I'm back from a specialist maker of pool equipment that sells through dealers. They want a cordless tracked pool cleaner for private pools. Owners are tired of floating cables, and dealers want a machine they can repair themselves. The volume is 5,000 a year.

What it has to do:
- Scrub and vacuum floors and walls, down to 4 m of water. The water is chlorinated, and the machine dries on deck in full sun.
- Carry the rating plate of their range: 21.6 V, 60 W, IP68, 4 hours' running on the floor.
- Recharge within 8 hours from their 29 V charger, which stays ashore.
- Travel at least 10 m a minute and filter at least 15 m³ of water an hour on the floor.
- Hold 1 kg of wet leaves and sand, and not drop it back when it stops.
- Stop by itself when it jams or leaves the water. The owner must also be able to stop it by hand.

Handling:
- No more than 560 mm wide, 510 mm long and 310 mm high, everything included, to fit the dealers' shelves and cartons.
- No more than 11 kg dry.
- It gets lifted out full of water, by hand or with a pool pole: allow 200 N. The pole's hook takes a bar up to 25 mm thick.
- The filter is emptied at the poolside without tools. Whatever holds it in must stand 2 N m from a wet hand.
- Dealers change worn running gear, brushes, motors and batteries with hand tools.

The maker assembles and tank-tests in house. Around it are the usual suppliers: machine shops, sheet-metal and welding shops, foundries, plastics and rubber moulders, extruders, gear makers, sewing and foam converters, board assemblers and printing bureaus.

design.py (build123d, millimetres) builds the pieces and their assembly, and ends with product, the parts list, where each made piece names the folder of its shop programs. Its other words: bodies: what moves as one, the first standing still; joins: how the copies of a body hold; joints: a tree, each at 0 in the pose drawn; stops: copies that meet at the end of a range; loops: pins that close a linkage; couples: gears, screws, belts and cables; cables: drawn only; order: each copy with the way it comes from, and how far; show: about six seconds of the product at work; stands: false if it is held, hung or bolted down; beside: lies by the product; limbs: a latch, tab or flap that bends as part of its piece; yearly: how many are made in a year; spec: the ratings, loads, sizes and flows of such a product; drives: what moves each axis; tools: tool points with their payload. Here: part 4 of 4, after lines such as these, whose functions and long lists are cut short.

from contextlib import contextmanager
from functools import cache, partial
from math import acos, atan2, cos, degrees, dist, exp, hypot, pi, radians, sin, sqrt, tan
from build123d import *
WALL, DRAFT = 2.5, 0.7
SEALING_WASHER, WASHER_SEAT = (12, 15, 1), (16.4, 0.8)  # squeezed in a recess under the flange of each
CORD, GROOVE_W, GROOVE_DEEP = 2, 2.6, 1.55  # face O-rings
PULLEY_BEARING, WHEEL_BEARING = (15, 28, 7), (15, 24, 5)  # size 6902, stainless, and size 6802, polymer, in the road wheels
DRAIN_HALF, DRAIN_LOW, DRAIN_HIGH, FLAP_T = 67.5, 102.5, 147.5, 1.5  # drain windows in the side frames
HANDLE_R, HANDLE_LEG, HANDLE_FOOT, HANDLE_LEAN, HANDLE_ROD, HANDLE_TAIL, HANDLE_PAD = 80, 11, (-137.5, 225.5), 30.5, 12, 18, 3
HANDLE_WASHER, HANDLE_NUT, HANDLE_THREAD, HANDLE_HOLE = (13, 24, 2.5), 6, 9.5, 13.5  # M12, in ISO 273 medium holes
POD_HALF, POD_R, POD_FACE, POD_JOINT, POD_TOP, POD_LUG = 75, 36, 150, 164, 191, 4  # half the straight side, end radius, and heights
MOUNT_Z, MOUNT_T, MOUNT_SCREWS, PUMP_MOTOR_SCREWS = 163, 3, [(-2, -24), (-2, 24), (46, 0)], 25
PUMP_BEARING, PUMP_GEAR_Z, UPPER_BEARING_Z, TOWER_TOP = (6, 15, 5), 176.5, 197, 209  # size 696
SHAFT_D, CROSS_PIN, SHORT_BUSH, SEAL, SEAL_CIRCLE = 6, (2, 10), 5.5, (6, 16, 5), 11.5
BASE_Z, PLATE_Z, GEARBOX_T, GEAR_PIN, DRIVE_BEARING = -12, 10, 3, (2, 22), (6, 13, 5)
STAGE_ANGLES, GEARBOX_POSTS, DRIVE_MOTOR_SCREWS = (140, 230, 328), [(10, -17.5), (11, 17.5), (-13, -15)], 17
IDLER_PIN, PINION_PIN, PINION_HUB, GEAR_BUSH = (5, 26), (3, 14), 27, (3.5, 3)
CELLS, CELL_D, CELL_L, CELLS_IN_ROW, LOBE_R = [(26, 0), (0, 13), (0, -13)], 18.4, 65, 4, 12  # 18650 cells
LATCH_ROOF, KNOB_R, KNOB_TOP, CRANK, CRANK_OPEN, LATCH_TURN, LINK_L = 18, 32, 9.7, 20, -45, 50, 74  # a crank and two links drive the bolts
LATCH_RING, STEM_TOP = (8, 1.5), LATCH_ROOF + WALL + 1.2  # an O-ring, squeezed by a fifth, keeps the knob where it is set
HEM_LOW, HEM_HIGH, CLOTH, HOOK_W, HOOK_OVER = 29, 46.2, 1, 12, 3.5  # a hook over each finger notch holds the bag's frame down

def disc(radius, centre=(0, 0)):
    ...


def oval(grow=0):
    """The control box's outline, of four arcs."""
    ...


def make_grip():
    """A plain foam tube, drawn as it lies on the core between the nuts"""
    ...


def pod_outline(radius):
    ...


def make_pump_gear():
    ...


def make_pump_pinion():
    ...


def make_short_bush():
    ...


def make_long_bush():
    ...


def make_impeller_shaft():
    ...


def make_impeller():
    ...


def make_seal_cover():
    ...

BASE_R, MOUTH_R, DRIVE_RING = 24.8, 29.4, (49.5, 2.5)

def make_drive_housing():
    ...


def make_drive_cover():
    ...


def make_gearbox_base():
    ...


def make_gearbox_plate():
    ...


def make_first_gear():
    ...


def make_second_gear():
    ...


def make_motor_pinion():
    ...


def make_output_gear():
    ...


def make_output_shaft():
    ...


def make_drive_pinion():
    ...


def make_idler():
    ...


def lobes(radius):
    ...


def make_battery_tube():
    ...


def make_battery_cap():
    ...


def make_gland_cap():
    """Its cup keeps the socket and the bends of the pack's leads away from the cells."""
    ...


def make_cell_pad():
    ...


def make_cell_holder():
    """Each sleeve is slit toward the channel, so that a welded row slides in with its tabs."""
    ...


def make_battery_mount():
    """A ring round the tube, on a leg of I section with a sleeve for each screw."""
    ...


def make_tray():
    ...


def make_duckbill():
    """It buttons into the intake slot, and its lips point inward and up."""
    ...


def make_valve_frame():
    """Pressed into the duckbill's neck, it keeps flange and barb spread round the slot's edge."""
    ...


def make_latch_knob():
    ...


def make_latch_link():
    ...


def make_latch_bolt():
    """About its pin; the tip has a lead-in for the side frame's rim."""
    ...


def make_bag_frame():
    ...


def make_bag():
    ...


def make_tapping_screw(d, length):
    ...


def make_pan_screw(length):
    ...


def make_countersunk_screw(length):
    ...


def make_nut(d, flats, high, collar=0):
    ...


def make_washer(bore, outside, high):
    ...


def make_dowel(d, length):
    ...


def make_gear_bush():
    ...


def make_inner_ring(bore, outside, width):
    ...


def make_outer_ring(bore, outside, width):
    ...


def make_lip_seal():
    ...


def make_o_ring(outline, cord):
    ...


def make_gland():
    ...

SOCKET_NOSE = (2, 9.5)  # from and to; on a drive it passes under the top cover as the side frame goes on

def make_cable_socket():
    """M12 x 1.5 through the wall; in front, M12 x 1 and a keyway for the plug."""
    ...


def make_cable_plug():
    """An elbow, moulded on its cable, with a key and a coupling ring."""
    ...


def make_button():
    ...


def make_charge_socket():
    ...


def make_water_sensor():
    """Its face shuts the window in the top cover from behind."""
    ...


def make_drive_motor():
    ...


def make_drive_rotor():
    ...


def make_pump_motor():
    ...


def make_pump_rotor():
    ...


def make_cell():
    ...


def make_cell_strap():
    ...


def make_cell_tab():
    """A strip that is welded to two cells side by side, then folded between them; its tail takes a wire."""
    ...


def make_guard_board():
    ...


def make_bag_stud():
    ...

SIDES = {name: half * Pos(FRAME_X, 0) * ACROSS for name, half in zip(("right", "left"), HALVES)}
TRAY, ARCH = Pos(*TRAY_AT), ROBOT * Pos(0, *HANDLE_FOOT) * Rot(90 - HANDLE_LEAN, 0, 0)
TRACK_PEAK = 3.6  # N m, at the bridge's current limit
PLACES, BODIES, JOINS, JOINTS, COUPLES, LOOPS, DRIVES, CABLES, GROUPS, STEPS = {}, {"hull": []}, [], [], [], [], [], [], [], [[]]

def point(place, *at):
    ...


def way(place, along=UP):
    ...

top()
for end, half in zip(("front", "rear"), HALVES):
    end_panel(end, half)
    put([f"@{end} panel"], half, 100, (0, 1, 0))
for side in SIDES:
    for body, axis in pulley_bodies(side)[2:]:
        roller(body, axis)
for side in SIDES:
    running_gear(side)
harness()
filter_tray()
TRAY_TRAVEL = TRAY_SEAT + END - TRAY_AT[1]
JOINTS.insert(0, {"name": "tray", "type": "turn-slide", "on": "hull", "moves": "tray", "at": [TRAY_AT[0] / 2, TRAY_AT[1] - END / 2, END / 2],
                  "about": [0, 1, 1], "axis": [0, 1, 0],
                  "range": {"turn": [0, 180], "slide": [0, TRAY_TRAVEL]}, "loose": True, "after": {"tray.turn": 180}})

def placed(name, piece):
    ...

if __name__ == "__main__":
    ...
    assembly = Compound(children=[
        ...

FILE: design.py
        *placed("Pump gear", make_pump_gear()),  # Pump gear
        *placed("Pump pinion", make_pump_pinion()),  # Pump pinion
        *placed("Short bush", make_short_bush()),  # Short bush
        *placed("Long bush", make_long_bush()),  # Long bush
        *placed("Impeller shaft", make_impeller_shaft()),  # Impeller shaft
        *placed("Impeller", make_impeller()),  # Impeller
        *placed("Seal cover", make_seal_cover()),  # Seal cover
        *placed("Drive housing", make_drive_housing()),  # Drive housing
        *placed("Drive cover", make_drive_cover()),  # Drive cover
        *placed("Gearbox base", make_gearbox_base()),  # Gearbox base
        *placed("Gearbox plate", make_gearbox_plate()),  # Gearbox plate
        *placed("First gear", make_first_gear()),  # First gear
        *placed("Second gear", make_second_gear()),  # Second gear
        *placed("Motor pinion", make_motor_pinion()),  # Motor pinion
        *placed("Output gear", make_output_gear()),  # Output gear
        *placed("Output shaft", make_output_shaft()),  # Output shaft
        *placed("Drive pinion", make_drive_pinion()),  # Drive pinion
        *placed("Idler", make_idler()),  # Idler
        *placed("Battery tube", make_battery_tube()),  # Battery tube
        *placed("Battery cap", make_battery_cap()),  # Battery cap
        *placed("Gland cap", make_gland_cap()),  # Gland cap
        *placed("Cell pad", make_cell_pad()),  # Cell pad
        *placed("Cell holder", make_cell_holder()),  # Cell holder
        *placed("Battery mount", make_battery_mount()),  # Battery mount
        *placed("Tray", make_tray()),  # Tray
        *placed("Duckbill", make_duckbill()),  # Duckbill
        *placed("Valve frame", make_valve_frame()),  # Valve frame
        *placed("Latch knob", make_latch_knob()),  # Latch knob
        *placed("Latch link", make_latch_link()),  # Latch link
        *placed("Latch bolt", make_latch_bolt()),  # Latch bolt
        *placed("Bag frame", make_bag_frame()),  # Bag frame
        *placed("Bag", make_bag()),  # Bag
        *placed("Screw 2.9x9.5", make_tapping_screw(2.9, 9.5)),  # Screw 2.9x9.5
        *placed("Screw 2.9x13", make_tapping_screw(2.9, 13)),  # Screw 2.9x13
        *placed("Screw 3.5x9.5", make_tapping_screw(3.5, 9.5)),  # Screw 3.5x9.5
        *placed("Screw 3.5x13", make_tapping_screw(3.5, 13)),  # Screw 3.5x13
        *placed("Screw 3.5x16", make_tapping_screw(3.5, 16)),  # Screw 3.5x16
        *placed("Screw 3.5x19", make_tapping_screw(3.5, 19)),  # Screw 3.5x19
        *placed("Screw 4.2x45", make_tapping_screw(4.2, 45)),  # Screw 4.2x45
        *placed("Screw M3x5", make_pan_screw(5)),  # Screw M3x5
        *placed("Screw M3x6", make_pan_screw(6)),  # Screw M3x6
        *placed("Screw M3x12", make_pan_screw(12)),  # Screw M3x12
        *placed("Countersunk screw", make_countersunk_screw(6)),  # Countersunk screw
        *placed("Lock nut M3", make_nut(3, 5.5, 2.4, 1.6)),  # Lock nut M3
        *placed("Lock nut M4", make_nut(4, 7, 3.2, 1.8)),  # Lock nut M4
        *placed("Lock nut M12", make_nut(12, 18, 7.4, 2.8)),  # Lock nut M12
        *placed("Thin nut M12", make_nut(12, 18, HANDLE_NUT)),  # Thin nut M12
        *placed("Lock nut", make_nut(12, 15, 2.8)),  # Lock nut
        *placed("Washer M4", make_washer(4.3, 9, 0.8)),  # Washer M4
        *placed("Washer M12", make_washer(*HANDLE_WASHER)),  # Washer M12
        *placed("Sealing washer", make_washer(*SEALING_WASHER)),  # Sealing washer
        *placed("Wide washer", make_washer(3.7, 11, 0.8)),  # Wide washer
        *placed("Cross pin", make_dowel(*CROSS_PIN)),  # Cross pin
        *placed("Pinion pin", make_dowel(*PINION_PIN)),  # Pinion pin
        *placed("Gear pin", make_dowel(*GEAR_PIN)),  # Gear pin
        *placed("Idler pin", make_dowel(*IDLER_PIN)),  # Idler pin
        *placed("Inner ring 6902", make_inner_ring(*PULLEY_BEARING)),  # Inner ring 6902
        *placed("Outer ring 6902", make_outer_ring(*PULLEY_BEARING)),  # Outer ring 6902
        *placed("Inner ring 6802", make_inner_ring(*WHEEL_BEARING)),  # Inner ring 6802
        *placed("Outer ring 6802", make_outer_ring(*WHEEL_BEARING)),  # Outer ring 6802
        *placed("Inner ring 686", make_inner_ring(*DRIVE_BEARING)),  # Inner ring 686
        *placed("Outer ring 686", make_outer_ring(*DRIVE_BEARING)),  # Outer ring 686
        *placed("Inner ring 696", make_inner_ring(*PUMP_BEARING)),  # Inner ring 696
        *placed("Outer ring 696", make_outer_ring(*PUMP_BEARING)),  # Outer ring 696
        *placed("Drive motor", make_drive_motor()),  # Drive motor
        *placed("Drive rotor", make_drive_rotor()),  # Drive rotor
        *placed("Pump motor", make_pump_motor()),  # Pump motor
        *placed("Pump rotor", make_pump_rotor()),  # Pump rotor
        *placed("Gear bush", make_gear_bush()),  # Gear bush
        *placed("Lip seal", make_lip_seal()),  # Lip seal
        *placed("Drive O-ring", make_o_ring(disc(sum(DRIVE_RING) / 2), DRIVE_RING[1])),  # Drive O-ring
        *placed("Latch O-ring", make_o_ring(disc(sum(LATCH_RING) / 2), LATCH_RING[1])),  # Latch O-ring
        *placed("Pod O-ring", make_o_ring(pod_outline(POD_R), CORD)),  # Pod O-ring
        *placed("Box O-ring", make_o_ring(oval(0.9), CORD)),  # Box O-ring
        *placed("Battery O-ring", make_o_ring(lobes(LOBE_R - GROOVE_DEEP / 2), CORD)),  # Battery O-ring
        *placed("Gland", make_gland()),  # Gland
        *placed("Pack socket", make_cable_socket()),  # Pack socket
        *placed("Drive socket", make_cable_socket()),  # Drive socket
        *placed("Pack plug", make_cable_plug()),  # Pack plug
        *placed("Drive plug", make_cable_plug()),  # Drive plug
        *placed("Button", make_button()),  # Button
        *placed("Charge socket", make_charge_socket()),  # Charge socket
        *placed("Water sensor", make_water_sensor()),  # Water sensor
        *placed("Cell", make_cell()),  # Cell
        *placed("Cell strap", make_cell_strap()),  # Cell strap
        *placed("Cell tab", make_cell_tab()),  # Cell tab
        *placed("Guard board", make_guard_board()),  # Guard board
        *placed("Grip", make_grip()),  # Grip
        *placed("Bag stud", make_bag_stud()),  # Bag stud
    ])

BLUE, WHITE, BLACK, GREY, NATURAL = "#1232b4 plastic", "#ecebe6 plastic", "#17181a plastic", "#7c868c plastic", "#e9e6da plastic"
MADE = [("ASA", BLUE, ["Side frame", "Frame cover", "Tray"]),
        ("ASA", WHITE, ["End panel", "Side cover", "Top cover"]),
        ("ABS", BLACK, ["Drain holder", "Grille", "Roller tube", "Roller end", "Seal cover", "Battery tube", "Battery cap", "Gland cap", "Battery mount",
                        "Cell holder"]),
        ("PC-ABS", GREY, ["Pump housing", "Pump cover", "Drive housing", "Drive cover"]),
        ("PC-ABS", "#454c50 plastic", ["Control box"]),
        ("PC-ABS", BLACK, ["Control panel"]),
        ("PC", "clear", ["Light pipe"]),
        ("PP", BLACK, ["Screen", "Wheel hub"]),
        ("PP-GF30", BLACK, ["Impeller", "Bag frame", "Valve frame"]),
        ("PA6-GF30", BLACK, ["Motor mount", "Gearbox base", "Gearbox plate"]),
        ("acetal (POM)", BLUE, ["Road wheel"]),
        ("acetal (POM)", BLACK, ["Pulley", "Axle", "Pulley cap", "Pulley gear", "Centre bracket", "Latch knob", "Latch link", "Latch bolt"]),
        ("acetal (POM)", NATURAL, ["Pump gear", "Short bush", "Long bush", "Drive pinion", "Idler"]),
        ("sintered steel", "steel", ["Pump pinion", "Motor pinion", "First gear", "Second gear", "Output gear"]),
        ("TPU", "#c9c9bc rubber", ["Track"]),
        ("TPE", "#1c1c1e rubber", ["Tyre", "Panel bumper"]),
        ("TPE", "#ecebe6 rubber", ["Charge cap"]),
        ("silicone", "#cfcecb rubber", ["Sleeve"]),
        ("rubber EPDM", "black rubber", ["Drain flap", "Bumper", "Duckbill"]),
        ("foam", "#7fb0f5 foam", ["Foam ring"]),
        ("foam", "#8a8683 foam", ["Float", "Upper float", "Cell pad"]),
        ("fabric", "#127a3c fabric", ["Bag"]),
        ("stainless steel 316", "stainless steel", ["Handle", "Impeller shaft", "Output shaft"]),
        ("FR4", "green", ["Board"])]
STAINLESS = {**{f"Screw {size}": f"TAPPING {size}" for size in ("2.9x9.5", "2.9x13", "3.5x9.5", "3.5x13", "3.5x16", "3.5x19", "4.2x45")},
             **{f"Screw M3x{length}": f"ISO7045 M3x{length}" for length in (5, 6, 12)}, "Countersunk screw": "ISO10642 M3x6",
             **{f"Lock nut M{d}": f"ISO10511 M{d}" for d in (3, 4)}, "Thin nut M12": "ISO4035 M12",
             **{f"Washer M{d}": f"ISO7089 M{d}" for d in (4, 12)}, "Wide washer": "washer DIN 9021 3.7",
             "Cross pin": "ISO2338 2x10", "Pinion pin": "ISO2338 3x14", "Idler pin": "ISO2338 5x26"}
DRIVE_MOTOR_NAME, PUMP_MOTOR_NAME = "DC motor RS-395, 24 V 14 W, 7000 rpm", "DC motor RS-555, 24 V 45 W, 9600 rpm"


def thread(male, d, pitch, start, end, at=(0, 0)):
    return {"male": male, "d": d, "pitch": pitch, "from": [*at, start], "to": [*at, end]}


def unit(name, material, finish, grams, *threads):
    return {"bought": name, "material": material, "finish": finish, "grams": grams, **({"threads": list(threads)} if threads else {})}


PIECES = {name: {"folder": name.lower().replace(" ", "_"), "material": material, "finish": finish} for material, finish, names in MADE for name in names}
PIECES["Handle"]["threads"] = [thread(True, HANDLE_ROD, 1.75, -HANDLE_TAIL, HANDLE_THREAD, (s * HANDLE_R, 0)) for s in (1, -1)]
PIECES |= {name: {"bought": size, "material": "stainless steel 316", "finish": "stainless steel"} for name, size in STAINLESS.items()}
PIECES |= {f"{ring} ring {size}": {"bought": f"BEARING {size}"} for ring in ("Inner", "Outer") for size in (686, 696)}
# The outer bearing of a driven pulley takes 105 N at rest and 360 N at peak pull; a road wheel's takes 25 N
PIECES |= {f"{ring} ring 6902": unit("ball bearing 6902-2RS, stainless 316, 15 x 28 x 7, 450 N static", "stainless steel 316", "stainless steel", grams)
           for ring, grams in (("Inner", 5), ("Outer", 11))}
PIECES |= {f"{ring} ring 6802": unit("polymer ball bearing 6802, acetal rings and glass balls, 15 x 24 x 5", "acetal (POM)", NATURAL, grams)
           for ring, grams in (("Inner", 0.6), ("Outer", 1.6))}
for part, socket, plug in (("Pack", "sleeves", "pins"), ("Drive", "pins", "sleeves")):
    PIECES[f"{part} socket"] = unit(f"panel socket M12 with 2 {socket}, keyed, IP68, 60 V 12 A", "PA6", BLACK, 6, thread(True, 12, 1.5, 0, -8), thread(True, 12, 1, *SOCKET_NOSE))
    PIECES[f"{part} plug"] = unit(f"elbow plug M12 with 2 {plug}, keyed, IP68, 60 V 12 A", "PA6", BLACK, 8, thread(False, 12, 1, SOCKET_NOSE[0] + 1, SOCKET_NOSE[1]))

PIECES |= {
    "Drive motor": unit(DRIVE_MOTOR_NAME, "steel", "zinc steel", 103, *(thread(False, 3, 0.5, 0, -5, (0, s * DRIVE_MOTOR_SCREWS / 2)) for s in (1, -1))),
    "Drive rotor": unit(DRIVE_MOTOR_NAME, "steel", "steel", 2),
    "Pump motor": unit(PUMP_MOTOR_NAME, "steel", "zinc steel", 210, *(thread(False, 3, 0.5, 0, -5, (0, s * PUMP_MOTOR_SCREWS / 2)) for s in (1, -1))),
    "Pump rotor": unit(PUMP_MOTOR_NAME, "steel", "steel", 5),
    "Gear pin": {"bought": "dowel pin ISO 8734 2 x 22, hardened and ground", "material": "steel 100Cr6", "finish": "steel"},
    "Gear bush": unit("oil-filled sintered bronze bush 2 x 3.5 x 3", "sintered bronze", "bronze", 0.13),
    "Lip seal": unit("shaft seal 6 x 16 x 5, sprung twin lip, NBR", "rubber NBR", "black rubber", 2),
    "Drive O-ring": {"bought": "ORING 49.5x2.5", "material": "rubber NBR"},
    "Latch O-ring": {"bought": "ORING 8x1.5", "material": "rubber NBR"},
    "Sealing washer": unit("sealing washer 12 x 15 x 1, EPDM", "rubber EPDM", "black rubber", 0.1),
    "Pod O-ring": unit("O-ring 165 x 2, NBR", "rubber NBR", "black rubber", 2),
    "Box O-ring": unit("O-ring 120 x 2, NBR", "rubber NBR", "black rubber", 1.5),
    "Battery O-ring": unit("O-ring 46 x 2, NBR", "rubber NBR", "black rubber", 0.6),
    "Gland": unit("flanged cable gland M12 x 1.5, IP68, for 6 mm cable", "stainless steel 316", "#d8d5cc stainless steel", 16, thread(True, 12, 1.5, 0, -8)),
    "Lock nut": unit("gland lock nut M12 x 1.5", "brass C360", "nickel", 2, thread(False, 12, 1.5, 0, 2.8)),
    "Lock nut M12": unit("low lock nut M12 with nylon insert, 18 across flats, 10.2 high", "stainless steel 316", "stainless steel", 12,
                         thread(False, 12, 1.75, 0, 10.2)),
    "Button": unit("sealed push button M12, IP68, 36 V 2 A", "PA6", "#55595e plastic", 5, thread(True, 12, 1.5, 0, -9)),
    "Charge socket": unit("sealed 2-pin charging socket M12, 30 V 5 A", "PA6", BLACK, 6, thread(True, 12, 1.5, 0, -11)),
    "Water sensor": unit("two-electrode water sensor M12, 3 to 5 V", "PA6", BLACK, 6, thread(True, 12, 1.5, 0, -8)),
    "Cell": unit("lithium-ion cell 18650, 3.6 V 3.2 Ah", "steel DC01", "#3c9c5a plastic", 46),
    "Cell strap": unit("nickel-plated cell strip 8 x 0.2", "steel DC01", "nickel", 0.5),
    "Cell tab": unit("nickel-plated cell tab 8 x 0.2, folded, with a solder tail", "steel DC01", "nickel", 0.3),
    "Guard board": unit("6S lithium protection board 10 A, with balancer and thermistor", "FR4", "green", 10),
    "Grip": unit("foam grip tube 20 x 12", "foam", "#151618 foam", 10),
    "Bag stud": unit("sew-on press stud 10", "acetal (POM)", BLACK, 0.3)}

product = {
    "name": "Cordless tracked pool cleaner",
    "yearly": 5000,
    "pieces": PIECES,
    "bodies": BODIES,
    "joins": JOINS,
    "joints": JOINTS,
    "loops": LOOPS,
    "couples": COUPLES,
    "stops": [{"joint": "latch", "at": at, "between": ["Latch knob-1", "Tray-1"]} for at in (0, LATCH_TURN)],
    "limbs": [{"name": f"{side} drain", "of": f"Drain flap-{k + 1}", "box": [[-DRAIN_HALF, DRAIN_LOW, -1], [DRAIN_HALF, DRAIN_HIGH - 3, FLAP_T + 1]],
               "at": point(place, 0, DRAIN_HIGH - 3, -WALL - FLAP_T / 2), "axis": way(place, (-1, 0, 0)), "range": [0, 35]}
              for k, (side, place) in enumerate(SIDES.items())],
    "drives": DRIVES,
    "tools": [{"on": "Bag-1", "at": point(TRAY, 0, 0, HEM_HIGH), "payload_kg": 1}],  # a bag of wet leaves and sand
    # Rails: two 6S2P packs, each behind its protection board and its own resettable fuse (F1, F2), give 21.6 V (25.2 V full), 11 A at peak.
    # They hold 276 Wh; nine tenths of that run pumps (48 W), tracks on a level floor (11 W) and logic for 4.2 hours. Asleep, the robot draws 0.32 mA.
    # U2 makes 3.3 V, 50 mA, for the processor and sensors. Q3 switches the motor rail.
    # The charging socket brings 29 V by J8 to the charger U5, which needs neither processor nor packs: 2 A, then 25.2 V, full in 7 hours.
    # Track motors, 0.8 A and limited to 1.6 A: one reversing bridge and one shunt each, by J3, J4 and the fourth and fifth cable. A second at the limit is a jam, and stops them.
    # Pump motors, 4 A peak: one switch each over a common shunt, which the amplifier U8 reads, by J5 and the third cable.
    # On the floor they are pulsed down to 1.4 A, 1750 rpm at the impellers and 20 m3/h; up a wall they run in spurts at 2.5 A, 2400 rpm and 27 m3/h.
    # Packs: J1, J2 and the first and second cable. Water sensor: J7. The tilt sensor is on the board.
    # Buttons: J9 to J11. The middle one clears the latch U7, which opens Q3 and so stops all four motors, whatever the processor does.
    "cables": CABLES,
    "order": GROUPS + STEPS[0],
    "show": [{"move": {"tray.turn": 180}, "seconds": 1.2}, {"move": {"tray.slide": TRAY_TRAVEL}, "seconds": 1}, {"move": {"latch": LATCH_TURN}, "seconds": 0.5},
             {"light": True, "move": {"right track": 540, "left track": -540, "right pump": -3600, "left pump": -3600}, "seconds": 2, "steady": True},
             {"move": {"right track": 900, "left track": -180, "right pump": -6120, "left pump": -6120}, "seconds": 1.4, "steady": True}],
    "stands": False,
    "beside": [c for name, copies in BODIES.items() if name.split()[-1] in ("tray", "latch", "link", "bolt") for c in copies],
    "spec": {"grams": 9750, "volts": 21.6, "watts": 60, "ip": 68, "run_hours": 4,
             "loads": [{"on": "Handle-1", "newtons": 200, "way": way(ARCH), "at": point(ARCH, 0, 0, HANDLE_LEG + HANDLE_R)},  # lifted out full of water
                       {"joint": "latch", "newton_metres": 2}, *({"joint": f"{side} track", "newton_metres": TRACK_PEAK} for side in SIDES)]},
}
